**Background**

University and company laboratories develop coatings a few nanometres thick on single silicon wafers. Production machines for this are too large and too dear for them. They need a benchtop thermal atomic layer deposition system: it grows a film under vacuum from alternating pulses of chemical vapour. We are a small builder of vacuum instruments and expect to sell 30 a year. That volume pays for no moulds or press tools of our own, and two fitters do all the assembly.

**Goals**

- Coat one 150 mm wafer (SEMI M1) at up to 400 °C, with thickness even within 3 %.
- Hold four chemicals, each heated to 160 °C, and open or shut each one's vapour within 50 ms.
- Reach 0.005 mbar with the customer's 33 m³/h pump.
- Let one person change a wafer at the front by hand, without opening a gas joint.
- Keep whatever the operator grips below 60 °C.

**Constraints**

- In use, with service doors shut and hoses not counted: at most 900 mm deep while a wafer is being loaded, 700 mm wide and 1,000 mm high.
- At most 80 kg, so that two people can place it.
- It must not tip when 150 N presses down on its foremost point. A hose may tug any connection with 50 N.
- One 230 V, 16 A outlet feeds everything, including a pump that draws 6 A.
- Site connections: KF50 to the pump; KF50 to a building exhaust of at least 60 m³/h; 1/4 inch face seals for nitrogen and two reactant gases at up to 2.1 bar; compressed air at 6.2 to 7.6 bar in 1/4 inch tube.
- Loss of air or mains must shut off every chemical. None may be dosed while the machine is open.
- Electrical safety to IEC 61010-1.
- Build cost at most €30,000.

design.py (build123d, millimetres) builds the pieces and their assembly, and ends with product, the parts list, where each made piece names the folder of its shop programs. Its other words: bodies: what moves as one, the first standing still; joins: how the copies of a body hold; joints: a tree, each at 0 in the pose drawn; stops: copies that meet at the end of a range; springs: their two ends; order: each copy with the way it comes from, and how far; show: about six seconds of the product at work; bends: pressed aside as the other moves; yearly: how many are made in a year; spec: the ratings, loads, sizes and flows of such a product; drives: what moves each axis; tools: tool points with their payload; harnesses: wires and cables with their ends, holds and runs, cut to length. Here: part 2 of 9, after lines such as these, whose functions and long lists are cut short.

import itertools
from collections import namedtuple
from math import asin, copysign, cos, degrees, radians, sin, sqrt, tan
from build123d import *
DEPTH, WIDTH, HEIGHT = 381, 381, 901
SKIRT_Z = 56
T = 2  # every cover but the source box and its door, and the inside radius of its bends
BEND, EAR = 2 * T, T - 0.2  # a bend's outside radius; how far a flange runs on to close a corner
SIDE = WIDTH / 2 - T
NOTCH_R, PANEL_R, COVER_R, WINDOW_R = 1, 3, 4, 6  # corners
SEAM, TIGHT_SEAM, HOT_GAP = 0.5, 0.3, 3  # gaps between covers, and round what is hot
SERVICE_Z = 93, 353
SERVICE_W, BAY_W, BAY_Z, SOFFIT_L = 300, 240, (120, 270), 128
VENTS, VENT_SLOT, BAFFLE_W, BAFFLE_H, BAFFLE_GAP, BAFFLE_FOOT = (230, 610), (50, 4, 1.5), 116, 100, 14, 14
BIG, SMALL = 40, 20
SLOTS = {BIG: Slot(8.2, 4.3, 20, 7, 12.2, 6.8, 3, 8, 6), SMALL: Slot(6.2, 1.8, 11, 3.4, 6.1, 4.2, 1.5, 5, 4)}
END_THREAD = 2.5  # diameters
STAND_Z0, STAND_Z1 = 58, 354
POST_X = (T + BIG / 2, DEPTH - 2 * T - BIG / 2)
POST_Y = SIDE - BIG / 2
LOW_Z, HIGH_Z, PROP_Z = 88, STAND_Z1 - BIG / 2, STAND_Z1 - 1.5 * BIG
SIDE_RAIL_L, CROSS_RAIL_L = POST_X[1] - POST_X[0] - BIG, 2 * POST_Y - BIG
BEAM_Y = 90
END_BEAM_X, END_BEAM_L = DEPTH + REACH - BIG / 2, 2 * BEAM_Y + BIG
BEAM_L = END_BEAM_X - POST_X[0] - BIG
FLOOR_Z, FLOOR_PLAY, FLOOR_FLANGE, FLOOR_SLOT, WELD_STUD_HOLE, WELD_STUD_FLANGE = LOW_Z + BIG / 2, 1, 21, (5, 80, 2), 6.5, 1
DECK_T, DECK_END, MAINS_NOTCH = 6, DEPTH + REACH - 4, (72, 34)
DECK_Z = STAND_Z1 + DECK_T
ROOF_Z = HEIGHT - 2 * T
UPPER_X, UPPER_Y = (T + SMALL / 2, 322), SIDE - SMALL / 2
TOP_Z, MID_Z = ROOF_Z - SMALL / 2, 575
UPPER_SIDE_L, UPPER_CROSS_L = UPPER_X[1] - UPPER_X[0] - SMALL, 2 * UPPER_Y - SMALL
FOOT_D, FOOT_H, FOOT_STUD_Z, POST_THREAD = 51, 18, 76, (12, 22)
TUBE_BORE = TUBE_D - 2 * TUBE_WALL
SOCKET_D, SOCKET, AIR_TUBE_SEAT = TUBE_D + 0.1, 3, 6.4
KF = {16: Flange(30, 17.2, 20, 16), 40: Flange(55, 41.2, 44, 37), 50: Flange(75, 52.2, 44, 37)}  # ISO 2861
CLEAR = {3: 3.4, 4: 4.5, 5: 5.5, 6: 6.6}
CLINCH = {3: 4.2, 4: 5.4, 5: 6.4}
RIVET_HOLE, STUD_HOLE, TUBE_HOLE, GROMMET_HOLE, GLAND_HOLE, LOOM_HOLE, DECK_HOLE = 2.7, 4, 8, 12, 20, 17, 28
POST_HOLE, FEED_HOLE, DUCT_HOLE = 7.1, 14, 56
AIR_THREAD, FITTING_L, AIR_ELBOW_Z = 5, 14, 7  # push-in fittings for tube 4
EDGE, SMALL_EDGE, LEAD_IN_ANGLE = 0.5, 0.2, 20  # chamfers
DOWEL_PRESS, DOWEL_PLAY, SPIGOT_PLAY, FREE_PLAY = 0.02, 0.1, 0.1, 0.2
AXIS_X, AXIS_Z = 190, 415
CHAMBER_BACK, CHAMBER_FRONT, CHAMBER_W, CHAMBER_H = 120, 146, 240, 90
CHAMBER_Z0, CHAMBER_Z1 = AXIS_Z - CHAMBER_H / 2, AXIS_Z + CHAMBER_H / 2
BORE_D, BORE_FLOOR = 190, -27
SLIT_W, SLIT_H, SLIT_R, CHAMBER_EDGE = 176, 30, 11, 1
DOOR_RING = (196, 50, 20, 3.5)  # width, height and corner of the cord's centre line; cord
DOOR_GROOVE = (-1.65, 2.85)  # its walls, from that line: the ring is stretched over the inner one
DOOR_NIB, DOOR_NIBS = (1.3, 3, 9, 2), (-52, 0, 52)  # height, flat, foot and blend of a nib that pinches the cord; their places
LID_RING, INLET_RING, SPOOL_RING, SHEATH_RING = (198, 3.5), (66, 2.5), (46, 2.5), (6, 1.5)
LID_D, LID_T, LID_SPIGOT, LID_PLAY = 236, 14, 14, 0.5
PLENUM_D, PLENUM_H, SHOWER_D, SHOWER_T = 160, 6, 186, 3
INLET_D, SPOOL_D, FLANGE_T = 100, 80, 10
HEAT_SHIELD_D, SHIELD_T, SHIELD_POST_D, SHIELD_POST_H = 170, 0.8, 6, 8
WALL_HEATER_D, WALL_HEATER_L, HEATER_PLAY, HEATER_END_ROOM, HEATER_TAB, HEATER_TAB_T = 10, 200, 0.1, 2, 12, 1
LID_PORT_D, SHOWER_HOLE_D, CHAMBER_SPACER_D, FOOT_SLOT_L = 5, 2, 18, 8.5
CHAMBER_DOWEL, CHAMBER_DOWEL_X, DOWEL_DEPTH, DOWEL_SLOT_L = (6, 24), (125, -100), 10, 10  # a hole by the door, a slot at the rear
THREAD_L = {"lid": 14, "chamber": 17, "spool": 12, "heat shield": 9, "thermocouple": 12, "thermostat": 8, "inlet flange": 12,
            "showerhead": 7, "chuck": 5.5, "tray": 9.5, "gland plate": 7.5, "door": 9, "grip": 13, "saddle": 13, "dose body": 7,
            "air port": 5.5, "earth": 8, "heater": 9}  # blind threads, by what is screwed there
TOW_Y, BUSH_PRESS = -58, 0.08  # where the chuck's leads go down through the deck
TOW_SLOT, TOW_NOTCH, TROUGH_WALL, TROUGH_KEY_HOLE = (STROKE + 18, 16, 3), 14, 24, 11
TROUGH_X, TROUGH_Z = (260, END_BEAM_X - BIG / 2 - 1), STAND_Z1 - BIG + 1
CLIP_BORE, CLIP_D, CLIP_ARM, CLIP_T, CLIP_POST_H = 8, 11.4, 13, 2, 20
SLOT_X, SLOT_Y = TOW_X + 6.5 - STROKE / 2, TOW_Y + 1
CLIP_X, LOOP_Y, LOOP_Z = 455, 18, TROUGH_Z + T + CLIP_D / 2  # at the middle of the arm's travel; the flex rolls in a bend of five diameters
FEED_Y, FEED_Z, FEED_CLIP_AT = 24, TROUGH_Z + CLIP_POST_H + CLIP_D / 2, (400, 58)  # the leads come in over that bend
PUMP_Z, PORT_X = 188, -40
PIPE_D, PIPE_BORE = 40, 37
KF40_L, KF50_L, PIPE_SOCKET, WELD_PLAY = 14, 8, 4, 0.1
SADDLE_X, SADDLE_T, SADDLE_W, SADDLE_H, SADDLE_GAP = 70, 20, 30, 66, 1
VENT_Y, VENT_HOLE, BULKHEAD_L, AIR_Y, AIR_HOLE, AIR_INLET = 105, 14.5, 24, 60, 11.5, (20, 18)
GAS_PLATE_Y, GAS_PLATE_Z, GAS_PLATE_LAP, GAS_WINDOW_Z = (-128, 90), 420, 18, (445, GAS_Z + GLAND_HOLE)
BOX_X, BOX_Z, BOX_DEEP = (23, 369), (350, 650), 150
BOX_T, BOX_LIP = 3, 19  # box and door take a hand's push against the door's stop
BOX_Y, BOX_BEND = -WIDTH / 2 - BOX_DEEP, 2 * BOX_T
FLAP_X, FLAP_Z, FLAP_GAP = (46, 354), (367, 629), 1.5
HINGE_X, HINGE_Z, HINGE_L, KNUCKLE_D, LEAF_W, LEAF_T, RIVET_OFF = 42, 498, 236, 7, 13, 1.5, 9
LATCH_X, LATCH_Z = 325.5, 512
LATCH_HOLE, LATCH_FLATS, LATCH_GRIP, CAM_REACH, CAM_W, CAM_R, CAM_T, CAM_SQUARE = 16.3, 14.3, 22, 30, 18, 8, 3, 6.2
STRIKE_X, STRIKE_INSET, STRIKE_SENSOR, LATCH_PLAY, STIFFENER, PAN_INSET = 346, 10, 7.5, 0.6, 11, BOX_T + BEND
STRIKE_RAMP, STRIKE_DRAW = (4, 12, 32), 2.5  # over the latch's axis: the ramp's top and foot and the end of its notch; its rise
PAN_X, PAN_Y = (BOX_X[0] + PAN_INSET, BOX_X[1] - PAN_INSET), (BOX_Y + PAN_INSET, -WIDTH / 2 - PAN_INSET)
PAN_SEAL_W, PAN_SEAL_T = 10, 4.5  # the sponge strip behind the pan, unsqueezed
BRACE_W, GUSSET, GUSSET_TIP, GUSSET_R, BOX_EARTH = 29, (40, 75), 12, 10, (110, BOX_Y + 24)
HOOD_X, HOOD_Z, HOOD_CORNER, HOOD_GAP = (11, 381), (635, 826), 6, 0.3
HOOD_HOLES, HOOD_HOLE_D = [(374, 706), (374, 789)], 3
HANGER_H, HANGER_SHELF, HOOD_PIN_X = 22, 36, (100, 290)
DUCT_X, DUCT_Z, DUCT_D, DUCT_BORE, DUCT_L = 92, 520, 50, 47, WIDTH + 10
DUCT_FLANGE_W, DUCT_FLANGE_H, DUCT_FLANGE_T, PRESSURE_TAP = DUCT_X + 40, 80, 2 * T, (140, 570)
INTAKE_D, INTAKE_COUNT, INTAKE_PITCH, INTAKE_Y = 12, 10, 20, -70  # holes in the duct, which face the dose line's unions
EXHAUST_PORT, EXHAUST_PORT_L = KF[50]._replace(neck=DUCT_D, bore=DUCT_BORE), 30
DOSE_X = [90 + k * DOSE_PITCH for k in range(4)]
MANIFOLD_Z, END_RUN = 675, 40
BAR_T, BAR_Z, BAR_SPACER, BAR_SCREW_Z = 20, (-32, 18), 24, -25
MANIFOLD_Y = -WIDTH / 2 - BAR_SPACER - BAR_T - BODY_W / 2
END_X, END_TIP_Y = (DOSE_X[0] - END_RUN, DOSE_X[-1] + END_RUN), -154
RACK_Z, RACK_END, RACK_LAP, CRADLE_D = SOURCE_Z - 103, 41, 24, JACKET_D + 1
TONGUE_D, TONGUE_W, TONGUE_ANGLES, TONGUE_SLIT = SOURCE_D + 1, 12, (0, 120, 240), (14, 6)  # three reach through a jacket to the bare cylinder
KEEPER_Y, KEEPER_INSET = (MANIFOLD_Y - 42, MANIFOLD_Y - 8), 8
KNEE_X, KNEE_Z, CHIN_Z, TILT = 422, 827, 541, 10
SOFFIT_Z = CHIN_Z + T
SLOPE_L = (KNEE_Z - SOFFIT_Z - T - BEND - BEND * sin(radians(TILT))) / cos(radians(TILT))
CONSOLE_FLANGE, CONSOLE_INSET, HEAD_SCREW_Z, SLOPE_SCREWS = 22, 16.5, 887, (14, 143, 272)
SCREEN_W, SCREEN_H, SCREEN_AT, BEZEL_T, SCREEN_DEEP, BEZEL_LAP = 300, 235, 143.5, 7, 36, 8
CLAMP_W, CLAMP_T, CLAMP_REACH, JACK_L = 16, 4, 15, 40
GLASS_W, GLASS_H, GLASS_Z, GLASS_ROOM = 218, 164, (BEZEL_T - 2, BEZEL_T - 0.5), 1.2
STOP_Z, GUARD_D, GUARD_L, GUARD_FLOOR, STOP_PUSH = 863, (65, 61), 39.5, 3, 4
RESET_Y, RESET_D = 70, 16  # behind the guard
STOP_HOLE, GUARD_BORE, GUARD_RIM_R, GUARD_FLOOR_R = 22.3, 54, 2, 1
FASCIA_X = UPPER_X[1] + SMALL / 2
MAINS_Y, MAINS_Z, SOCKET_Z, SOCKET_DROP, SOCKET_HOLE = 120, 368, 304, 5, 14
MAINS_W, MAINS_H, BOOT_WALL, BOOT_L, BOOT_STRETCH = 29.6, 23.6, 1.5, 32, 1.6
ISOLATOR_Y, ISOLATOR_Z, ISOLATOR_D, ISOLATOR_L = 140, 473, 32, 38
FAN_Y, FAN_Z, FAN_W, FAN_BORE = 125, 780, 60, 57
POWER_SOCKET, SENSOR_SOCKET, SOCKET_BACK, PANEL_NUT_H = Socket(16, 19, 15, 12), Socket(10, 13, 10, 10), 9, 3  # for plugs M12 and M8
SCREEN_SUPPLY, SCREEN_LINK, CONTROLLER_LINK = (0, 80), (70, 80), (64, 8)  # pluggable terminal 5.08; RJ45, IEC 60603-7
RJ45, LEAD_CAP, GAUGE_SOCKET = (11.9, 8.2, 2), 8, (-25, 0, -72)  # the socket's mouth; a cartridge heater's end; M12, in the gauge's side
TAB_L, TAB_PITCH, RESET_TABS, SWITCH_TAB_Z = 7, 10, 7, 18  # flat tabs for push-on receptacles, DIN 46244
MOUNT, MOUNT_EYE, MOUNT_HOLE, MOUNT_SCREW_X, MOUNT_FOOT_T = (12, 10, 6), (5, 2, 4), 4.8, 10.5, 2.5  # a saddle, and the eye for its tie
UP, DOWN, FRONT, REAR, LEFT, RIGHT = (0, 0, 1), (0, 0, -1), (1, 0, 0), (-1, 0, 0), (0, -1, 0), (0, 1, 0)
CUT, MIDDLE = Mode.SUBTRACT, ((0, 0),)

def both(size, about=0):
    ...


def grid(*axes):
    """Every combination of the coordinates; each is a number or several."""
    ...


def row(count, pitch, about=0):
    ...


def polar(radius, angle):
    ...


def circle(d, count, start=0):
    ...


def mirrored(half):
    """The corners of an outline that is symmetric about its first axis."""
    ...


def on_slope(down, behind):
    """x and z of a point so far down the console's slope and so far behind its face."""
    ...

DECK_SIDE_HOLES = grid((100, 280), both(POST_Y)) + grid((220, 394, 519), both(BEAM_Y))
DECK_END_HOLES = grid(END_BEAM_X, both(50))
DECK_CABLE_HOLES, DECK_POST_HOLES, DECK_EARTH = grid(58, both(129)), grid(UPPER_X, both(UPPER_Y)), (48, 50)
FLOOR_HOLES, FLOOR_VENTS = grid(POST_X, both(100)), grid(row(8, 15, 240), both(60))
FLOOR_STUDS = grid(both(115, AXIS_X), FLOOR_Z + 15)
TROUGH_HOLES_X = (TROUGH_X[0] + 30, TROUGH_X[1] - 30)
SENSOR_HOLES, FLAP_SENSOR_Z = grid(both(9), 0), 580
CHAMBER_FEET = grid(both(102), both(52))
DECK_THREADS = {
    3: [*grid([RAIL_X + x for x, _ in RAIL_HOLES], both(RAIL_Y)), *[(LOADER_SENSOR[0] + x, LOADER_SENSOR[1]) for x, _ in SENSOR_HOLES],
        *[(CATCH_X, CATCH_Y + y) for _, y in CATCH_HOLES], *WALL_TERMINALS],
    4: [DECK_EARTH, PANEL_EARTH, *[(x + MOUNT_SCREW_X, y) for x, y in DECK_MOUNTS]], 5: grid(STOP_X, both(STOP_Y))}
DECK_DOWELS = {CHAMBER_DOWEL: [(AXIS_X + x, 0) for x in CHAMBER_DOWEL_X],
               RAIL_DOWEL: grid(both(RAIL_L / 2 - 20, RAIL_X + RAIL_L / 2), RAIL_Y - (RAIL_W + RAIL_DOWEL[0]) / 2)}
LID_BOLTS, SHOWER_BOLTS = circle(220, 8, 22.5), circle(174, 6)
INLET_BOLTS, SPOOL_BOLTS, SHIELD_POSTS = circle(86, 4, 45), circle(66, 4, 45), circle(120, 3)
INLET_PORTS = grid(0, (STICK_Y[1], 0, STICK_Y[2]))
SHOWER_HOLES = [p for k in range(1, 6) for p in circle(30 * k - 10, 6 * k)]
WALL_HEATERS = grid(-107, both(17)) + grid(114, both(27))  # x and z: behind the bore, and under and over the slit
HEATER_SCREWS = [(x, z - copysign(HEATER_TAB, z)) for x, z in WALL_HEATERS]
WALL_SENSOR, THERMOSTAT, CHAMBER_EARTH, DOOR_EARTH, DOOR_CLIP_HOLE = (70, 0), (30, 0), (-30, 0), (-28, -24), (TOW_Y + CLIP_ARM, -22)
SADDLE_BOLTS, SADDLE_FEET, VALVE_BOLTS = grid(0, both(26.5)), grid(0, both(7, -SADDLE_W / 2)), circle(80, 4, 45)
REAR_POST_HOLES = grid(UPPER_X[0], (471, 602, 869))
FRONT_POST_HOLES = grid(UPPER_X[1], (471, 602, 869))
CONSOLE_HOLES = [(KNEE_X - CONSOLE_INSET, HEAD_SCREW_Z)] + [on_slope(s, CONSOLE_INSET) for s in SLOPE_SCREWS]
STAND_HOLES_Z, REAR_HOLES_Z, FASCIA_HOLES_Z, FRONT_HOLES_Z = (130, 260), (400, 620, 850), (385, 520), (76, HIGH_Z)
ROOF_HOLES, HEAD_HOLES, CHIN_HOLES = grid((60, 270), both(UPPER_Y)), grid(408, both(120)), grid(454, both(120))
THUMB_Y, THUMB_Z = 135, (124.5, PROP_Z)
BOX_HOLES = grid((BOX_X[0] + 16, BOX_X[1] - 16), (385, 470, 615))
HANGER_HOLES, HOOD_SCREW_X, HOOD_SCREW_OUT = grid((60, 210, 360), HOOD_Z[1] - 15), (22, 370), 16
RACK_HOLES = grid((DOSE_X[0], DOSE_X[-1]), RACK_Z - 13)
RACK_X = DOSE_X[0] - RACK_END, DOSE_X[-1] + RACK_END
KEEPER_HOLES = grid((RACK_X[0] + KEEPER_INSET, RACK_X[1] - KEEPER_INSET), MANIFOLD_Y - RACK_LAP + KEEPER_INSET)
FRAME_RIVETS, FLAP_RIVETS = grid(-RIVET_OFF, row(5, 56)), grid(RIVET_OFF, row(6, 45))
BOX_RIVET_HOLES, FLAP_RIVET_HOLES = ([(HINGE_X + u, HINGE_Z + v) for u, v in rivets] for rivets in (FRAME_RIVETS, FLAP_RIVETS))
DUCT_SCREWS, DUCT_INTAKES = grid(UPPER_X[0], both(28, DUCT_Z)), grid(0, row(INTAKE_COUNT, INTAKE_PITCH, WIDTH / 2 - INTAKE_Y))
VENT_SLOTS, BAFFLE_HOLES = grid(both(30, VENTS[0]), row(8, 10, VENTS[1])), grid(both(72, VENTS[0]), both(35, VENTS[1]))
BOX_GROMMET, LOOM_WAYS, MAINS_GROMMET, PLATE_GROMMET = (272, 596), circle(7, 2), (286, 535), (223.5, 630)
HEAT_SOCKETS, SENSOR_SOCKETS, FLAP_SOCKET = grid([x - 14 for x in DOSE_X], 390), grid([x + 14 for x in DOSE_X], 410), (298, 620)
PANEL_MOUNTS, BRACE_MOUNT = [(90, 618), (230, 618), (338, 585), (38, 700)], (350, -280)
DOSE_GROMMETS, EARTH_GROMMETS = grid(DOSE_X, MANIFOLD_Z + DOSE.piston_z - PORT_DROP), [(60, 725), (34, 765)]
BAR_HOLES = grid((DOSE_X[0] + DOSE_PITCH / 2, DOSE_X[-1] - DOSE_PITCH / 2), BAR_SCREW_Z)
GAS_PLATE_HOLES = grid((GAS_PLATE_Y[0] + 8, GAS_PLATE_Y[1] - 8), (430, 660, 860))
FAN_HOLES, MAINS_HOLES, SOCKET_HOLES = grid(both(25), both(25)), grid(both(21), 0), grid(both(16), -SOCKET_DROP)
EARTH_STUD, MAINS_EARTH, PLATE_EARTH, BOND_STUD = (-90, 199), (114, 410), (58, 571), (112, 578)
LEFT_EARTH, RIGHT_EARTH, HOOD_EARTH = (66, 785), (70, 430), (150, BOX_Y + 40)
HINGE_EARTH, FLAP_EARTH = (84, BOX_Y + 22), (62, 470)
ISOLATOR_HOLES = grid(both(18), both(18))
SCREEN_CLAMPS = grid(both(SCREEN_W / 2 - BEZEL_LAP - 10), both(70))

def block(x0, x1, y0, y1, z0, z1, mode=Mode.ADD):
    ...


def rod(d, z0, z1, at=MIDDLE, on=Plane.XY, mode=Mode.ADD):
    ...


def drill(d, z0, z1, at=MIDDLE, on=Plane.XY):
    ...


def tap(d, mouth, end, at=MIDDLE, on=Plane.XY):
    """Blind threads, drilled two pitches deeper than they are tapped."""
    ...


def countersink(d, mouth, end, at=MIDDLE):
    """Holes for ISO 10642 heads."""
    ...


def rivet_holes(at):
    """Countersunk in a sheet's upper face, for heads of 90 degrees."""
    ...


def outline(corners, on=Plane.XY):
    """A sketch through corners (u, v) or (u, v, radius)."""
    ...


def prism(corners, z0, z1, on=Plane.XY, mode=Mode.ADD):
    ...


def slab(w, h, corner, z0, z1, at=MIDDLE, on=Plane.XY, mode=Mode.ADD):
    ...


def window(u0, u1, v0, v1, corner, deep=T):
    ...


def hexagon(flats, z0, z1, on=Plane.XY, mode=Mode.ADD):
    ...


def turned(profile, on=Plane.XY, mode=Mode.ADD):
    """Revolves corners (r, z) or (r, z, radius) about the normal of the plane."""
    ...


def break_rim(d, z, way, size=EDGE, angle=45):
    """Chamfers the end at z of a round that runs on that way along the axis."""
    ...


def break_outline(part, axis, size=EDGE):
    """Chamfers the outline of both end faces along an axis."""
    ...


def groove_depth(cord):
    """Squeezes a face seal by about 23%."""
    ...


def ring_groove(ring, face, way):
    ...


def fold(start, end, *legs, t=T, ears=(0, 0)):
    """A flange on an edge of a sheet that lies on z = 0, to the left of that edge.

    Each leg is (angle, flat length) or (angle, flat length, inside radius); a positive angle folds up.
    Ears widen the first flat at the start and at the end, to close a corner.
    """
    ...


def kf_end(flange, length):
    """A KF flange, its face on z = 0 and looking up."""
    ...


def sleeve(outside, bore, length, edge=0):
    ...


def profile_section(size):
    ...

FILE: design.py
def profile_rail(size, length, keys_at=(), tapped=True):
    """A length of profile, tapped for an end screw at each end, with key holes for the end screws that it takes."""
    screw, key = SLOTS[size].screw, SLOTS[size].key
    with BuildPart() as part:
        extrude(profile_section(size), amount=length)
        if tapped:
            drill(screw, 0, END_THREAD * screw)
            drill(screw, length - END_THREAD * screw, length)
        if keys_at:
            drill(key, *both(size / 2), grid(0, keys_at), Plane.YZ)
    return part.part


def make_stand_post():
    with BuildPart() as part:
        extrude(profile_section(BIG), amount=STAND_Z1 - STAND_Z0)
        tap(POST_THREAD[0], 0, POST_THREAD[1])
        drill(SLOTS[BIG].key, *both(BIG / 2), [(0, z - STAND_Z0) for z in (LOW_Z, HIGH_Z)], Plane.YZ)
        drill(SLOTS[BIG].key, *both(BIG / 2), [(0, z - STAND_Z0) for z in (LOW_Z, PROP_Z, HIGH_Z)], Plane.XZ)
    return part.part


def make_stand_side_rail():
    return profile_rail(BIG, SIDE_RAIL_L)


def make_stand_cross_rail():
    return profile_rail(BIG, CROSS_RAIL_L, both(BEAM_Y, CROSS_RAIL_L / 2))


def make_loader_beam():
    return profile_rail(BIG, BEAM_L)


def make_end_beam():
    return profile_rail(BIG, END_BEAM_L, both(BEAM_Y, END_BEAM_L / 2), tapped=False)


def make_upper_post():
    with BuildPart() as part:
        extrude(profile_section(SMALL), amount=ROOF_Z - DECK_Z)
        drill(SLOTS[SMALL].screw, 0, END_THREAD * SLOTS[SMALL].screw)
        drill(SLOTS[SMALL].key, *both(SMALL / 2), [(0, z - DECK_Z) for z in (MANIFOLD_Z + BAR_SCREW_Z, TOP_Z)], Plane.YZ)
        drill(SLOTS[SMALL].key, *both(SMALL / 2), [(0, z - DECK_Z) for z in (MID_Z, TOP_Z)], Plane.XZ)
    return part.part


def make_upper_side_rail():
    return profile_rail(SMALL, UPPER_SIDE_L)


def make_upper_cross_rail():
    return profile_rail(SMALL, UPPER_CROSS_L)


def make_deck():
    """Chamber and master rail are dowelled to one plate, so that the door meets its seal square."""
    half = [(T + TIGHT_SEAM, SIDE - TIGHT_SEAM), (DEPTH - T, SIDE - TIGHT_SEAM), (DEPTH - T, END_BEAM_L / 2, PANEL_R),
            (DECK_END, END_BEAM_L / 2, WINDOW_R)]
    with BuildPart() as part:
        prism(mirrored(half), 0, DECK_T)
        drill(SPOOL_D + 2 * HOT_GAP, 0, DECK_T, [(AXIS_X, 0)])
        drill(DECK_HOLE, 0, DECK_T, DECK_CABLE_HOLES)
        slab(*MAINS_NOTCH, COVER_R, 0, DECK_T, [(0, MAINS_Y)], mode=CUT)
        slab(*TOW_SLOT, 0, DECK_T, [(SLOT_X, SLOT_Y)], mode=CUT)
        countersink(6, DECK_T, 0, DECK_SIDE_HOLES + DECK_END_HOLES)
        countersink(5, 0, DECK_T, DECK_POST_HOLES)
        with BuildSketch():  # the hot chamber grows 0.7 over its feet
            with Locations(*[(AXIS_X + x, y) for x, y in CHAMBER_FEET]):
                SlotOverall(FOOT_SLOT_L, CLEAR[6])
        extrude(amount=DECK_T, mode=CUT)
        for d, places in DECK_THREADS.items():
            drill(d, 0, DECK_T, places)
        for (d, _), places in DECK_DOWELS.items():
            drill(d - DOWEL_PRESS, 0, DECK_T, places)
    return part.part


def make_floor():
    """Its flange takes the weld studs of the left panel"""
    notch = BIG / 2 + FLOOR_PLAY
    x0, x1, y = POST_X[0] + notch, POST_X[1] - notch, POST_Y - notch
    back, front = 2 * T, DEPTH - 3 * T
    with BuildPart() as part:
        prism([(back, -y), (x0, -y), (x0, BEND - SIDE), (x1, BEND - SIDE), (x1, -y), (front, -y), (front, y), (x1, y),
               (x1, SIDE - FLOOR_PLAY), (x0, SIDE - FLOOR_PLAY), (x0, y), (back, y)], 0, T)
        fold((x0, BEND - SIDE), (x1, BEND - SIDE), (90, FLOOR_FLANGE))
        drill(CLEAR[4], 0, T, FLOOR_HOLES)
        drill(CLEAR[5], 0, T, [(SADDLE_X, v) for _, v in SADDLE_FEET])
        drill(WELD_STUD_HOLE, SIDE - T, SIDE, [(x, z - FLOOR_Z) for x, z in FLOOR_STUDS], Plane.XZ)
        slab(*FLOOR_SLOT, 0, T, FLOOR_VENTS, mode=CUT)
    return part.part


def make_cable_trough():
    """Lies between the beams, carries the chuck's leads, and shuts the deck's slot off from the cabinet"""
    length, half = TROUGH_X[1] - TROUGH_X[0], BEAM_Y - BIG / 2 - BEND
    with BuildPart() as part:
        block(BEND, length, *both(half), 0, T)
        fold((BEND, -half), (length, -half), (90, TROUGH_WALL))
        fold((length, half), (BEND, half), (90, TROUGH_WALL))
        fold((BEND, half), (BEND, -half), (90, STAND_Z1 - TROUGH_Z - BEND - SEAM))
        drill(CLEAR[4], *both(half + BEND), [(x - TROUGH_X[0], HIGH_Z - TROUGH_Z) for x in TROUGH_HOLES_X], Plane.XZ)
        drill(FEED_HOLE, 0, T, [(FEED_Y, FEED_Z - TROUGH_Z)], Plane.YZ)
        drill(STUD_HOLE, 0, T, [(CLIP_X - TROUGH_X[0], LOOP_Y + CLIP_ARM)])
        drill(POST_HOLE, 0, T, [(FEED_CLIP_AT[0] - TROUGH_X[0], FEED_CLIP_AT[1] - CLIP_ARM)])
        drill(TROUGH_KEY_HOLE, 0, T, [(AXIS_X + x - TROUGH_X[0], y) for x, y in CHAMBER_FEET if x > 0])  # for the chamber's front screws
    return part.part


def make_foot():
    with BuildPart() as part:
        turned([(0, 0), (FOOT_D / 2, 0, 2), (FOOT_D / 2, FOOT_H, 3), (7, FOOT_H), (5, FOOT_H + 3), (0, FOOT_H + 3)])
    return part.part


def make_foot_stud():
    with BuildPart() as part:
        turned([(0, FOOT_H + 3), (5, FOOT_H + 3), (5, FOOT_H + 5), (6, FOOT_H + 5), (6, FOOT_STUD_Z), (0, FOOT_STUD_Z)])
        hexagon(18, FOOT_H + 5, FOOT_H + 11)
    return part.part


def make_end_cap():
    with BuildPart() as part:
        slab(BIG, BIG, 3, 0, 4)
        fillet(part.edges().group_by(Axis.Z)[-1], 1.5)
        rod(SLOTS[BIG].core + BUSH_PRESS, -10, 0)
    return part.part


# ======== Covers. Each lies flat on z = 0 with its heights measured from the bench.

def side_outline():
    edge = KNEE_X - BEND
    return [(0, SKIRT_Z, PANEL_R), (DEPTH - T, SKIRT_Z, PANEL_R), (DEPTH - T, CHIN_Z, PANEL_R),
            (edge + (KNEE_Z - CHIN_Z) * tan(radians(TILT)), CHIN_Z, PANEL_R), (edge, KNEE_Z), (edge, HEIGHT, T), (0, HEIGHT, COVER_R)]


def make_left_panel():
    with BuildPart() as part:
        prism(side_outline(), 0, T)
        drill(CLEAR[3], 0, T, REAR_POST_HOLES + CONSOLE_HOLES)
        # Behind box and hood
        drill(CLINCH[4], 0, T, BOX_HOLES + HANGER_HOLES + RACK_HOLES)
        drill(STUD_HOLE, 0, T, [LEFT_EARTH])
        drill(CLINCH[AIR_THREAD], 0, T, [PRESSURE_TAP])
        drill(GLAND_HOLE, 0, T, grid(END_X, MANIFOLD_Z))
        drill(LOOM_HOLE, 0, T, [BOX_GROMMET])
        drill(GROMMET_HOLE, 0, T, [MAINS_GROMMET])
        drill(POWER_SOCKET.thread + FREE_PLAY, 0, T, HEAT_SOCKETS)
        drill(SENSOR_SOCKET.thread + FREE_PLAY, 0, T, SENSOR_SOCKETS + [FLAP_SOCKET])
        drill(MOUNT_HOLE, 0, T, PANEL_MOUNTS)
        drill(TUBE_HOLE, 0, T, DOSE_GROMMETS + EARTH_GROMMETS)
        drill(DUCT_HOLE, 0, T, [(DUCT_X, DUCT_Z)])
        drill(CLEAR[4], 0, T, [(x, MANIFOLD_Z + z) for x, z in BAR_HOLES])
    return part.part


def make_right_panel():
    """The service side of electrics and chamber. It is notched round the exhaust's flange, and comes off with the hose left on"""
    with BuildPart() as part:
        prism(side_outline(), 0, T)
        drill(CLEAR[3], 0, T, REAR_POST_HOLES + FRONT_POST_HOLES + CONSOLE_HOLES + BAFFLE_HOLES)
        drill(CLEAR[4], 0, T, grid(POST_X, STAND_HOLES_Z))
        window(-SMALL, DUCT_FLANGE_W + SEAM, *both(DUCT_FLANGE_H / 2 + SEAM, DUCT_Z), COVER_R + SEAM)
        drill(STUD_HOLE, 0, T, [RIGHT_EARTH])
        slab(*VENT_SLOT, 0, T, VENT_SLOTS, mode=CUT)
    return part.part


def make_vent_baffle():
    """Stands behind the right panel's vents, so that nothing that is pushed through them meets a terminal"""
    (x0, x1), (z0, z1) = both(BAFFLE_W / 2, VENTS[0]), both(BAFFLE_H / 2, VENTS[1])
    leg = (-90, BAFFLE_GAP - T - BEND), (90, BAFFLE_FOOT)
    with BuildPart() as part:
        block(x0, x1, z0, z1, 0, T)
        fold((x1, z0), (x1, z1), *leg)
        fold((x0, z1), (x0, z0), *leg)
        drill(CLINCH[3], -BAFFLE_GAP, T - BAFFLE_GAP, BAFFLE_HOLES)
    return part.part


def make_rear_panel():
    with BuildPart() as part:
        block(*both(SIDE - SEAM), SKIRT_Z, ROOF_Z - SEAM, 0, T)
        drill(CLEAR[4], 0, T, grid(both(POST_Y), STAND_HOLES_Z))
        drill(CLEAR[3], 0, T, grid(both(UPPER_Y), REAR_HOLES_Z))
        window(GAS_PLATE_Y[0] + GAS_PLATE_LAP, GAS_PLATE_Y[1] - GAS_PLATE_LAP, *GAS_WINDOW_Z, WINDOW_R)
        drill(CLINCH[3], 0, T, GAS_PLATE_HOLES + [(MAINS_Y + u, MAINS_Z + v) for u, v in MAINS_HOLES])
        drill(KF[40].rim + HOT_GAP, 0, T, [(0, PUMP_Z)])
        drill(VENT_HOLE, 0, T, [(VENT_Y, PUMP_Z)])
        drill(AIR_HOLE, 0, T, [(AIR_Y, PUMP_Z)])
        drill(STUD_HOLE, 0, T, [EARTH_STUD, MAINS_EARTH])
        window(*both(MAINS_W / 2 + FREE_PLAY, MAINS_Y), *both(MAINS_H / 2 + FREE_PLAY, MAINS_Z), NOTCH_R)
        drill(ISOLATOR_D + SEAM, 0, T, [(ISOLATOR_Y, ISOLATOR_Z)])
        drill(CLINCH[3], 0, T, [(ISOLATOR_Y + u, ISOLATOR_Z + v) for u, v in ISOLATOR_HOLES])
        drill(SOCKET_HOLE, 0, T, [(MAINS_Y, SOCKET_Z - SOCKET_DROP)])
        drill(CLEAR[3], 0, T, [(MAINS_Y + u, SOCKET_Z + v) for u, v in SOCKET_HOLES])
        drill(FAN_BORE, 0, T, [(FAN_Y, FAN_Z)])
        drill(CLEAR[4], 0, T, [(FAN_Y + u, FAN_Z + v) for u, v in FAN_HOLES])
    return part.part


def make_top_panel():
    with BuildPart() as part:
        slab(KNEE_X - T, 2 * (SIDE - SEAM), NOTCH_R, 0, T, [((KNEE_X - T) / 2, 0)])
        drill(CLEAR[3], 0, T, ROOF_HOLES + HEAD_HOLES)
    return part.part


def beam_notch():
    window(*both(END_BEAM_L / 2 + SEAM), STAND_Z1 - BIG - SEAM, DECK_Z, NOTCH_R)


def make_front_panel():
    with BuildPart() as part:
        block(*both(SIDE - SEAM), SKIRT_Z, STAND_Z1 - SEAM, 0, T)
        beam_notch()
        window(*both(BAY_W / 2), *BAY_Z, WINDOW_R)
        drill(CLEAR[4], 0, T, grid(both(POST_Y), FRONT_HOLES_Z) + grid(both(THUMB_Y), THUMB_Z[1]))
        drill(CLINCH[4], 0, T, grid(both(THUMB_Y), THUMB_Z[0]))
    return part.part


def make_service_panel():
    with BuildPart() as part:
        slab(SERVICE_W, SERVICE_Z[1] - SERVICE_Z[0], COVER_R, 0, T, [(0, sum(SERVICE_Z) / 2)])
        beam_notch()
        drill(CLEAR[4], 0, T, grid(both(THUMB_Y), THUMB_Z))
    return part.part


def make_fascia():
    """Closes the recess round the chamber's mouth and the underside of the console"""
    half = SIDE - SEAM
    with BuildPart() as part:
        block(*both(half), DECK_Z + SEAM, CHIN_Z, 0, T)
        fold((half, CHIN_Z), (-half, CHIN_Z), (90, SOFFIT_L))
        window(*both(CHAMBER_W / 2 + HOT_GAP), STAND_Z1, CHAMBER_Z1 + HOT_GAP, PANEL_R)
        drill(CLEAR[3], 0, T, grid(both(UPPER_Y), FASCIA_HOLES_Z))
        drill(CLEAR[3], -SOFFIT_Z - T, -SOFFIT_Z, [(y, x - FASCIA_X) for x, y in CHIN_HOLES], Plane.XZ)
    return part.part


def make_console_head():
    half, low, high = SIDE - BEND, KNEE_Z + TIGHT_SEAM, ROOF_Z - BEND
    with BuildPart() as part:
        block(*both(half), low, high, 0, T)
        fold((half, low), (half, high), (-90, CONSOLE_FLANGE), ears=(0, EAR))
        fold((-half, high), (-half, low), (-90, CONSOLE_FLANGE), ears=(EAR, 0))
        fold((half, high), (-half, high), (-90, CONSOLE_FLANGE))
        drill(STOP_HOLE, 0, T, [(0, STOP_Z)])
        drill(RESET_D + FREE_PLAY, 0, T, [(RESET_Y, STOP_Z)])
        drill(CLINCH[3], *both(SIDE), [(HEAD_SCREW_Z, T - CONSOLE_INSET)], Plane.YZ)
        drill(CLINCH[3], -ROOF_Z, T - ROOF_Z, [(y, x - KNEE_X + T) for x, y in HEAD_HOLES], Plane.XZ)
    return part.part


def slope_plane(down, behind):
    x, z = on_slope(down, behind)
    return Plane((x, 0, z), x_dir=RIGHT, z_dir=(cos(radians(TILT)), 0, sin(radians(TILT))))


def make_console_panel():
    """Its origin lies at the knee."""
    half = SIDE - BEND
    chin = Plane(slope_plane(0, T).location.inverse() * Pos(0, 0, SOFFIT_Z + T))
    with BuildPart() as part:
        block(*both(half), -SLOPE_L, 0, 0, T)
        fold((half, 1 - SLOPE_L), (half, 0), (-90, CONSOLE_FLANGE))
        fold((-half, 0), (-half, 1 - SLOPE_L), (-90, CONSOLE_FLANGE))
        fold((-half, -SLOPE_L), (half, -SLOPE_L), (-90 - TILT, CONSOLE_FLANGE))
        window(*both(SCREEN_W / 2 - BEZEL_LAP + SEAM), *both(SCREEN_H / 2 - BEZEL_LAP + SEAM, -SCREEN_AT), T)
        drill(CLINCH[3], *both(SIDE), [(-s, T - CONSOLE_INSET) for s in SLOPE_SCREWS], Plane.YZ)
        drill(CLINCH[3], -SEAM, T + SEAM, CHIN_HOLES, chin)
    return part.part


def make_screen_clamp():
    """Screwed to the screen's back; its jack screw draws the bezel onto the console"""
    with BuildPart() as part:
        slab(CLAMP_REACH + CLAMP_W, CLAMP_W, PANEL_R, 0, CLAMP_T, [(CLAMP_REACH / 2, 0)])
        drill(CLEAR[4], 0, CLAMP_T)
        drill(4, 0, CLAMP_T, [(CLAMP_REACH, 0)])
    return part.part


def make_touchscreen():
    with BuildPart() as part:
        slab(SCREEN_W, SCREEN_H, 5, 0, BEZEL_T)
        fillet(part.edges().group_by(Axis.Z)[-1], 1.5)
        slab(SCREEN_W - 2 * BEZEL_LAP, SCREEN_H - 2 * BEZEL_LAP, 3, -SCREEN_DEEP, 0)
        block(*both(GLASS_W / 2 + GLASS_ROOM), *both(GLASS_H / 2 + GLASS_ROOM), GLASS_Z[0], BEZEL_T, CUT)
        drill(4, -SCREEN_DEEP, 10 - SCREEN_DEEP, SCREEN_CLAMPS)
        slab(16, 9, EDGE, -SCREEN_DEEP, 8 - SCREEN_DEEP, [SCREEN_SUPPLY], mode=CUT)
        slab(*RJ45[:2], EDGE, -SCREEN_DEEP, RJ45[2] - SCREEN_DEEP, [SCREEN_LINK], mode=CUT)
    return part.part


def make_screen_glass():
    with BuildPart() as part:
        block(*both(GLASS_W / 2), *both(GLASS_H / 2), *GLASS_Z)
    return part.part


def make_stop_guard():
    foot, rim, bore, hole = (d / 2 for d in (*GUARD_D, GUARD_BORE, STOP_HOLE))
    with BuildPart() as part:
        turned([(hole, 0), (foot, 0), (rim, GUARD_L, GUARD_RIM_R), (bore, GUARD_L), (bore, GUARD_FLOOR, GUARD_FLOOR_R), (hole, GUARD_FLOOR)])
    return part.part


def make_stop_switch():
    with BuildPart() as part:
        turned([(0, -42), (10.5, -42), (10.5, -16), (11, -16), (11, 0), (15, 0), (15, 12), (8, 12), (8, 9), (10, 9),
                (10, 6 - STOP_PUSH), (0, 6 - STOP_PUSH)])
        slab(3, 1, 0.3, -49, -42, grid(both(4), both(5)))
    return part.part


def make_stop_button():
    with BuildPart() as part:
        turned([(0, 6), (9.9, 6), (9.9, 9), (7.9, 9), (7.9, 20), (20, 22), (20, 31, 4), (8, 34), (0, 34)])
    return part.part

def make_reset_button():
    """After a stop or a cut in the mains, nothing starts until this is touched"""
    with BuildPart() as part:
        turned([(0, -16), (RESET_D / 2, -16), (RESET_D / 2, 0), (9.5, 0), (9.5, 2, 1), (0, 2)])
        slab(2.8, 0.8, 0.2, -16 - TAB_L, -16, grid(0, both(RESET_TABS / 2)))
    return part.part


def make_thumb_screw():
    with BuildPart() as part:
        turned([(0, -12), (2, -12), (2, 0), (4, 0), (4, 3.5), (6.5, 4.5), (6.5, 10, 1.5), (0, 10)])
        drill(1.2, 3.5, 10, circle(13.4, 16))
    return part.part


def make_earth_socket():
    """Takes a wrist strap's 4 mm plug."""
    with BuildPart() as part:
        turned([(0, -10), (2, -10), (2, 0), (3.5, 0), (3.5, 16), (2, 16), (2, 3), (0, 3)])
        hexagon(7.5, 0, 3)
    return part.part


# ======== Source box, door and hood

def make_source_box():
    """Face and both walls; pan and brace are welded in between them."""
    x0, x1, (z0, z1) = BOX_X[0] + BOX_BEND, BOX_X[1] - BOX_BEND, BOX_Z
    wall = (-90, BOX_DEEP - 2 * BOX_BEND), (-90, BOX_LIP)
    with BuildPart() as part:
        block(x0, x1, z0, z1, 0, BOX_T)
        fold((x1, z0), (x1, z1), *wall, t=BOX_T)
        fold((x0, z1), (x0, z0), *wall, t=BOX_T)
        window(FLAP_X[0] - FLAP_GAP, FLAP_X[1] + FLAP_GAP, FLAP_Z[0] - FLAP_GAP, FLAP_Z[1] + FLAP_GAP, FLAP_GAP + SEAM, BOX_T)
        window(2 * HINGE_X - FLAP_X[0], FLAP_X[0], *both(HINGE_L / 2 + SEAM, HINGE_Z), SEAM, BOX_T)
        rivet_holes(BOX_RIVET_HOLES)
        drill(CLEAR[4], BOX_T - BOX_DEEP, BOX_BEND - BOX_DEEP, BOX_HOLES)
    return part.part


def make_drip_pan():
    """The box's floor. With its corners welded shut it holds 0.6 litres, more than all four sources"""
    (x0, x1), (y0, y1) = PAN_X, PAN_Y
    corners = [(x0, y0), (x1, y0), (x1, y1), (x0, y1)]
    with BuildPart() as part:
        prism(corners, 0, T)
        for edge in zip(corners, corners[1:] + corners[:1]):
            fold(*edge, (90, STIFFENER), ears=(EAR, EAR))
    return part.part


def make_pan_seal():
    """Sticks to the pan between the box's lips, and shuts the gap to the left panel, which squeezes it by a third"""
    with BuildPart() as part:
        block(BOX_X[0] + BOX_BEND + BOX_LIP, BOX_X[1] - BOX_BEND - BOX_LIP, 0, PAN_SEAL_T, -PAN_SEAL_W, 0)
    return part.part


def make_box_brace():
    """Ties the walls to the face at the box's open top, clear of the manifold"""
    (x0, x1), y0, (wide, long) = PAN_X, PAN_Y[0], GUSSET
    with BuildPart() as part:
        prism([(x0, y0 + long), (x0, y0), (x1, y0), (x1, y0 + long), (x1 - GUSSET_TIP, y0 + long, PANEL_R),
               (x1 - wide, y0 + BRACE_W, GUSSET_R), (x0 + wide, y0 + BRACE_W, GUSSET_R), (x0 + GUSSET_TIP, y0 + long, PANEL_R)], 0, T)
        fold((x0, y0 + long), (x0, y0), (-90, STIFFENER))
        fold((x0, y0), (x1, y0), (-90, STIFFENER))
        fold((x1, y0), (x1, y0 + long), (-90, STIFFENER))
        drill(STUD_HOLE, 0, T, [BOX_EARTH, HINGE_EARTH])
        drill(MOUNT_HOLE, 0, T, [BRACE_MOUNT])
    return part.part


def make_door_strike():
    """The door shuts on its flat, and the cam climbs a ramp behind its leg, which draws the door in"""
    z0, z1 = FLAP_Z[0] + STRIKE_INSET, FLAP_Z[1] - STRIKE_INSET
    edge, (crest, foot, end) = BOX_T + T + LATCH_PLAY - LATCH_GRIP, (LATCH_Z + z for z in STRIKE_RAMP)
    with BuildPart() as part:
        block(STRIKE_X + BEND, BOX_X[1] - BOX_BEND - 1, z0, z1, 0, T)
        fold((STRIKE_X + BEND, z1), (STRIKE_X + BEND, z0), (-90, LATCH_GRIP - LATCH_PLAY - BOX_T - BEND))
        prism([(crest, edge), (foot, edge + STRIKE_DRAW), (end, edge + STRIKE_DRAW, NOTCH_R), (end, edge)], STRIKE_X, STRIKE_X + T, Plane.YZ, CUT)
        drill(CLINCH[3], STRIKE_X, STRIKE_X + T, [(FLAP_SENSOR_Z + u, -STRIKE_SENSOR) for u, _ in SENSOR_HOLES], Plane.YZ)
    return part.part


def make_source_door():
    """Opens until it lies flat on the box's face, along the whole hinge."""
    (x0, x1), z0, z1 = FLAP_X, FLAP_Z[0] + BOX_BEND, FLAP_Z[1] - BOX_BEND
    with BuildPart() as part:
        block(x0, x1, z0, z1, 0, BOX_T)
        fold((x0, z0), (x1, z0), (-90, STIFFENER), t=BOX_T)
        fold((x1, z1), (x0, z1), (-90, STIFFENER), t=BOX_T)
        rivet_holes(FLAP_RIVET_HOLES)
        with BuildSketch():
            with Locations((LATCH_X, LATCH_Z)):
                Circle(LATCH_HOLE / 2)
                Rectangle(LATCH_FLATS, 2 * LATCH_HOLE, mode=Mode.INTERSECT)
        extrude(amount=BOX_T, mode=CUT)
    return part.part


def hinge_leaf(side, rivets):
    """One leaf of the continuous hinge, along y; the leaf on the -x side carries the pin."""
    count = 13
    step = HINGE_L / count
    with BuildPart() as part:
        block(0, side * LEAF_W, *both(HINGE_L / 2), -BOX_T - LEAF_T, -BOX_T)
        block(0, side * KNUCKLE_D / 2, *both(HINGE_L / 2), -BOX_T, 0)
        rod(KNUCKLE_D + 0.2, *both(HINGE_L / 2), on=Plane.XZ)
        for middle in row(count, step)[side < 0::2]:
            block(*both(KNUCKLE_D / 2 + 0.3), *both(step / 2 + 0.05, middle), *both(KNUCKLE_D), CUT)
        if side < 0:
            rod(4, *both(HINGE_L / 2), on=Plane.XZ)
        else:
            drill(4.1, *both(HINGE_L / 2), on=Plane.XZ)
        drill(RIVET_HOLE, -BOX_T - LEAF_T, -BOX_T, rivets)
    return part.part


def make_hinge_frame_leaf():
    return hinge_leaf(-1, FRAME_RIVETS)


def make_hinge_door_leaf():
    return hinge_leaf(1, FLAP_RIVETS)


def make_latch_housing():
    with BuildPart() as part:
        turned([(4.55, 0.2 - LATCH_GRIP), (8, 0.2 - LATCH_GRIP), (8, 0), (11.5, 0), (11.5, 5, 1), (4.55, 5)])
        for side in (-1, 1):
            block(7 * side, 9 * side, *both(9), -LATCH_GRIP, 0, CUT)
        prism([(0, 0)] + [polar(8.5, a) for a in (-10, 20, 45, 70, 100)], 2, 5, mode=CUT)
    return part.part


def make_latch_handle():
    with BuildPart() as part:
        with BuildSketch(Plane.XY.offset(19)):
            with BuildLine():
                ThreePointArc((-39, -7), (0, -12), (39, -7))
                Line((39, -7), (39, 7))
                ThreePointArc((39, 7), (0, 12), (-39, 7))
                Line((-39, 7), (-39, -7))
            make_face()
        extrude(amount=13)
        fillet(part.edges(), 2)
        turned([(0, -LATCH_GRIP), (4.5, -LATCH_GRIP), (4.5, 5), (10, 5), (8, 11), (9.5, 19), (0, 19)])
        prism([(0, 0), polar(8, -10), polar(8, 10)], 2.2, 5)
        block(*both(3), *both(3), 0.2 - LATCH_GRIP - CAM_T, -LATCH_GRIP)
        drill(4, -LATCH_GRIP - CAM_T, 8 - LATCH_GRIP)
    return part.part


def make_latch_cam():
    with BuildPart() as part:
        slab(CAM_REACH + CAM_W / 2, CAM_W, CAM_R, 0, CAM_T, [((CAM_REACH - CAM_W / 2) / 2, 0)])
        block(*both(CAM_SQUARE / 2), *both(CAM_SQUARE / 2), 0, CAM_T, CUT)
    return part.part


def make_hood_band():
    """Top and both ends of the hood, its lips turned in to the box."""
    x0, x1 = HOOD_X[0] + BEND, HOOD_X[1] - BEND
    end = ((-90, HOOD_Z[1] - HOOD_Z[0] - BEND - HOOD_CORNER),
           (-90, BOX_X[0] - HOOD_X[0] - HOOD_CORNER - SEAM, HOOD_CORNER - T))
    with BuildPart() as part:
        block(x0, x1, 0, BOX_DEEP, 0, T)
        fold((x1, 0), (x1, BOX_DEEP), *end)
        fold((x0, BOX_DEEP), (x0, 0), *end)
        drill(CLEAR[4], 0, T, grid(HOOD_SCREW_X, BOX_DEEP + HOOD_GAP - HOOD_SCREW_OUT))
        drill(STUD_HOLE, 0, T, [(HOOD_EARTH[0], HOOD_EARTH[1] - BOX_Y + HOOD_GAP)])
    return part.part


def make_hood_face():
    (x0, x1), (z0, z1) = HOOD_X, HOOD_Z
    with BuildPart() as part:
        prism([(x0, z0, HOOD_CORNER), (x1, z0, HOOD_CORNER), (x1, z1, BEND), (x0, z1, BEND)], 0, T)
        drill(HOOD_HOLE_D, 0, T, HOOD_HOLES)
    return part.part


def make_hood_hanger():
    """Carries the hood on the left panel. The hood's two pins hang in its shelf, so that it stays when its screws are out"""
    x0, x1, top = HOOD_X[0] + BEND + SEAM, HOOD_X[1] - BEND - SEAM, HOOD_Z[1] - T
    with BuildPart() as part:
        block(x0, x1, top - HANGER_H, top - BEND, 0, T)
        fold((x1, top - BEND), (x0, top - BEND), (90, HANGER_SHELF))
        drill(CLEAR[4], 0, T, HANGER_HOLES)
        drill(CLINCH[4], -top, T - top, grid(HOOD_SCREW_X, HOOD_SCREW_OUT), Plane.XZ)
        drill(WELD_STUD_HOLE, -top, T - top, grid(HOOD_PIN_X, HOOD_SCREW_OUT), Plane.XZ)
    return part.part


def cradles(angles):
    """The room round each source's jacket, less a tongue at each angle from the door's side."""
    with BuildSketch() as sketch:
        with Locations(*grid(DOSE_X, MANIFOLD_Y)):
            Circle(CRADLE_D / 2)
            for angle in angles:
                Rectangle(TONGUE_W, CRADLE_D / 2 + 1, rotation=angle, align=(Align.CENTER, Align.MAX), mode=CUT)
            Circle(TONGUE_D / 2)
    return sketch.sketch


def make_source_rack():
    """With its keeper it holds the bare sources within 0.7, so that a knock or a spanner doesn't bend the tubes that they hang from"""
    (x0, x1), out = RACK_X, -MANIFOLD_Y - WIDTH / 2
    rooms = Plane.XZ.offset(WIDTH / 2).to_local_coords(Pos(0, 0, RACK_Z) * cradles(TONGUE_ANGLES[1:]))
    with BuildPart() as part:
        block(x0, x1, RACK_Z - HANGER_H, RACK_Z - BEND, 0, T)
        fold((x1, RACK_Z - BEND), (x0, RACK_Z - BEND), (90, out + RACK_LAP - BEND))
        extrude(rooms, amount=T, both=True, mode=CUT)
        with Locations(*grid(DOSE_X, RACK_Z, out + RACK_LAP / 2)):
            Box(CRADLE_D, 2 * T, RACK_LAP, mode=CUT)
        fillet(part.edges().filter_by(Axis.Y).group_by(Axis.Z)[-1], T)
        drill(CLEAR[4], 0, T, RACK_HOLES)
        drill(CLINCH[4], -RACK_Z, T - RACK_Z, [(x, -y - WIDTH / 2) for x, y in KEEPER_HOLES], Plane.XZ)
    return part.part


def make_source_keeper():
    """Shuts the rack's cradles, and comes off by two thumb screws"""
    (x0, x1), (y0, y1), rooms = RACK_X, KEEPER_Y, cradles(TONGUE_ANGLES[:1])
    with BuildPart() as part:
        slab(x1 - x0, y1 - y0, PANEL_R, 0, T, [((x0 + x1) / 2, (y0 + y1) / 2)])
        extrude(rooms, amount=T, both=True, mode=CUT)
        drill(CLEAR[4], 0, T, KEEPER_HOLES)
    return part.part


def make_exhaust_duct():
    """Draws 30 m3/h from the source box and, through its holes, 25 from the cabinet's gas side.

    Duct, flange and port are welded into one, which draws out to the right when the chamber's lid is to come off
    """
    tube = sleeve(DUCT_D, DUCT_BORE, DUCT_L, EDGE)
    with BuildPart() as part:
        add(tube)
        drill(INTAKE_D, 0, DUCT_D, DUCT_INTAKES, Plane.YZ)
    return part.part


def make_exhaust_flange():
    """Carries duct and port, which meet in its hole, on the frame's rear post"""
    with BuildPart() as part:
        slab(DUCT_FLANGE_W, DUCT_FLANGE_H, COVER_R, 0, DUCT_FLANGE_T, [(DUCT_FLANGE_W / 2, DUCT_Z)])
        drill(DUCT_D + WELD_PLAY, 0, DUCT_FLANGE_T, [(DUCT_X, DUCT_Z)])
        drill(CLEAR[4], 0, DUCT_FLANGE_T, DUCT_SCREWS)
    return part.part


def make_exhaust_port():
    with BuildPart() as part:
        kf_end(EXHAUST_PORT, EXHAUST_PORT_L)  # KF50 flange
    return part.part


# ======== Chamber

def door_ring_line(grow=0):
    """Width, height and corner of a line that runs round the door seal, so far outside its middle."""
    return DOOR_RING[0] + 2 * grow, DOOR_RING[1] + 2 * grow, DOOR_RING[2] + grow


def door_groove_wall():
    """The corners of the groove's outer wall, with the nibs that keep the ring in when the door leaves it."""
    (w, h, corner), (proud, flat, foot, radius) = door_ring_line(DOOR_GROOVE[1]), DOOR_NIB
    nib = (-foot / 2, 0), (-flat / 2, proud), (flat / 2, proud), (foot / 2, 0)
    lower = [(-w / 2, -h / 2, corner), *[(y + u, v - h / 2, radius) for y in DOOR_NIBS for u, v in nib], (w / 2, -h / 2, corner)]
    return lower + [(-y, -z, r) for y, z, r in lower]


def make_chamber():
    """Its heaters draw out to the right, with only that panel off."""
    top, half = CHAMBER_H / 2, CHAMBER_W / 2
    groove, pin, (hole_x, slot_x) = outline(door_groove_wall()), CHAMBER_DOWEL[0] + DOWEL_PLAY, CHAMBER_DOWEL_X
    with BuildPart() as part:
        block(-CHAMBER_BACK, CHAMBER_FRONT, *both(half), *both(top))
        chamfer(part.edges(), CHAMBER_EDGE)
        with BuildSketch(Plane.YZ.offset(CHAMBER_FRONT)):
            add(groove)
            RectangleRounded(*door_ring_line(DOOR_GROOVE[0]), mode=CUT)
        extrude(amount=-groove_depth(DOOR_RING[3]), mode=CUT)
        drill(BORE_D, BORE_FLOOR, top)
        slab(SLIT_W, SLIT_H, SLIT_R, 0, CHAMBER_FRONT, on=Plane.YZ, mode=CUT)
        drill(PIPE_BORE, -top, BORE_FLOOR)
        ring_groove(LID_RING, top, -1)
        tap(6, top, top - THREAD_L["lid"], LID_BOLTS)
        tap(6, -top, THREAD_L["chamber"] - top, CHAMBER_FEET)
        tap(5, -top, THREAD_L["spool"] - top, SPOOL_BOLTS)
        tap(3, BORE_FLOOR, BORE_FLOOR - THREAD_L["heat shield"], SHIELD_POSTS)
        drill(pin, -top, DOWEL_DEPTH - top, [(hole_x, 0)])
        with BuildSketch(Plane.XY.offset(-top)):  # the hot block grows to the rear
            with Locations((slot_x, 0)):
                SlotOverall(DOWEL_SLOT_L, pin)
        extrude(amount=DOWEL_DEPTH, mode=CUT)
        drill(WALL_HEATER_D + HEATER_PLAY, -half, WALL_HEATER_L + HEATER_END_ROOM - half, WALL_HEATERS, Plane.XZ)
        tap(4, -half, THREAD_L["heater"] - half, HEATER_SCREWS, Plane.XZ)
        tap(6, -CHAMBER_BACK, THREAD_L["thermocouple"] - CHAMBER_BACK, [WALL_SENSOR], Plane.YZ)
        tap(4, -CHAMBER_BACK, THREAD_L["thermostat"] - CHAMBER_BACK, [THERMOSTAT], Plane.YZ)
        tap(4, -CHAMBER_BACK, THREAD_L["earth"] - CHAMBER_BACK, [CHAMBER_EARTH], Plane.YZ)
    return part.part


def make_chamber_lid():
    """Blanks the port for a plasma source, and holds the plenum over the showerhead."""
    spigot = BORE_D - LID_PLAY
    with BuildPart() as part:
        rod(LID_D, 0, LID_T)
        break_outline(part, Axis.Z, CHAMBER_EDGE)
        rod(spigot, -LID_SPIGOT, 0)
        break_rim(spigot, -LID_SPIGOT, 1, CHAMBER_EDGE, LEAD_IN_ANGLE)
        drill(PLENUM_D, -LID_SPIGOT, PLENUM_H - LID_SPIGOT)
        drill(CLEAR[6], 0, LID_T, LID_BOLTS)
        drill(LID_PORT_D, -LID_SPIGOT, LID_T, INLET_PORTS)
        tap(5, LID_T, LID_T - THREAD_L["inlet flange"], INLET_BOLTS)
        tap(3, -LID_SPIGOT, THREAD_L["showerhead"] - LID_SPIGOT, SHOWER_BOLTS)
    return part.part


def make_showerhead():
    with BuildPart() as part:
        with BuildSketch():
            Circle(SHOWER_D / 2)
            with Locations(*SHOWER_HOLES):
                Circle(SHOWER_HOLE_D / 2, mode=CUT)
        extrude(amount=SHOWER_T)
        drill(CLEAR[3], 0, SHOWER_T, SHOWER_BOLTS)
    return part.part


def make_inlet_flange():
    """Keeps the dose line and the two reactant gases apart as far as the plenum."""
    with BuildPart() as part:
        rod(INLET_D, 0, FLANGE_T)
        break_outline(part, Axis.Z)
        ring_groove(INLET_RING, 0, 1)
        drill(TUBE_BORE, 0, FLANGE_T, INLET_PORTS)
        drill(SOCKET_D, FLANGE_T - SOCKET, FLANGE_T, INLET_PORTS)
        drill(CLEAR[5], 0, FLANGE_T, INLET_BOLTS)
    return part.part


def make_heat_shield():
    """Lies under the chuck, and makes the pump draw evenly round its rim."""
    with BuildPart() as part:
        rod(HEAT_SHIELD_D, 0, SHIELD_T)
        drill(CLEAR[3], 0, SHIELD_T, SHIELD_POSTS)
    return part.part


def make_shield_post():
    return sleeve(SHIELD_POST_D, CLEAR[3], SHIELD_POST_H, SMALL_EDGE)


def make_chamber_spacer():
    return sleeve(CHAMBER_SPACER_D, CLEAR[6], CHAMBER_Z0 - DECK_Z, EDGE)
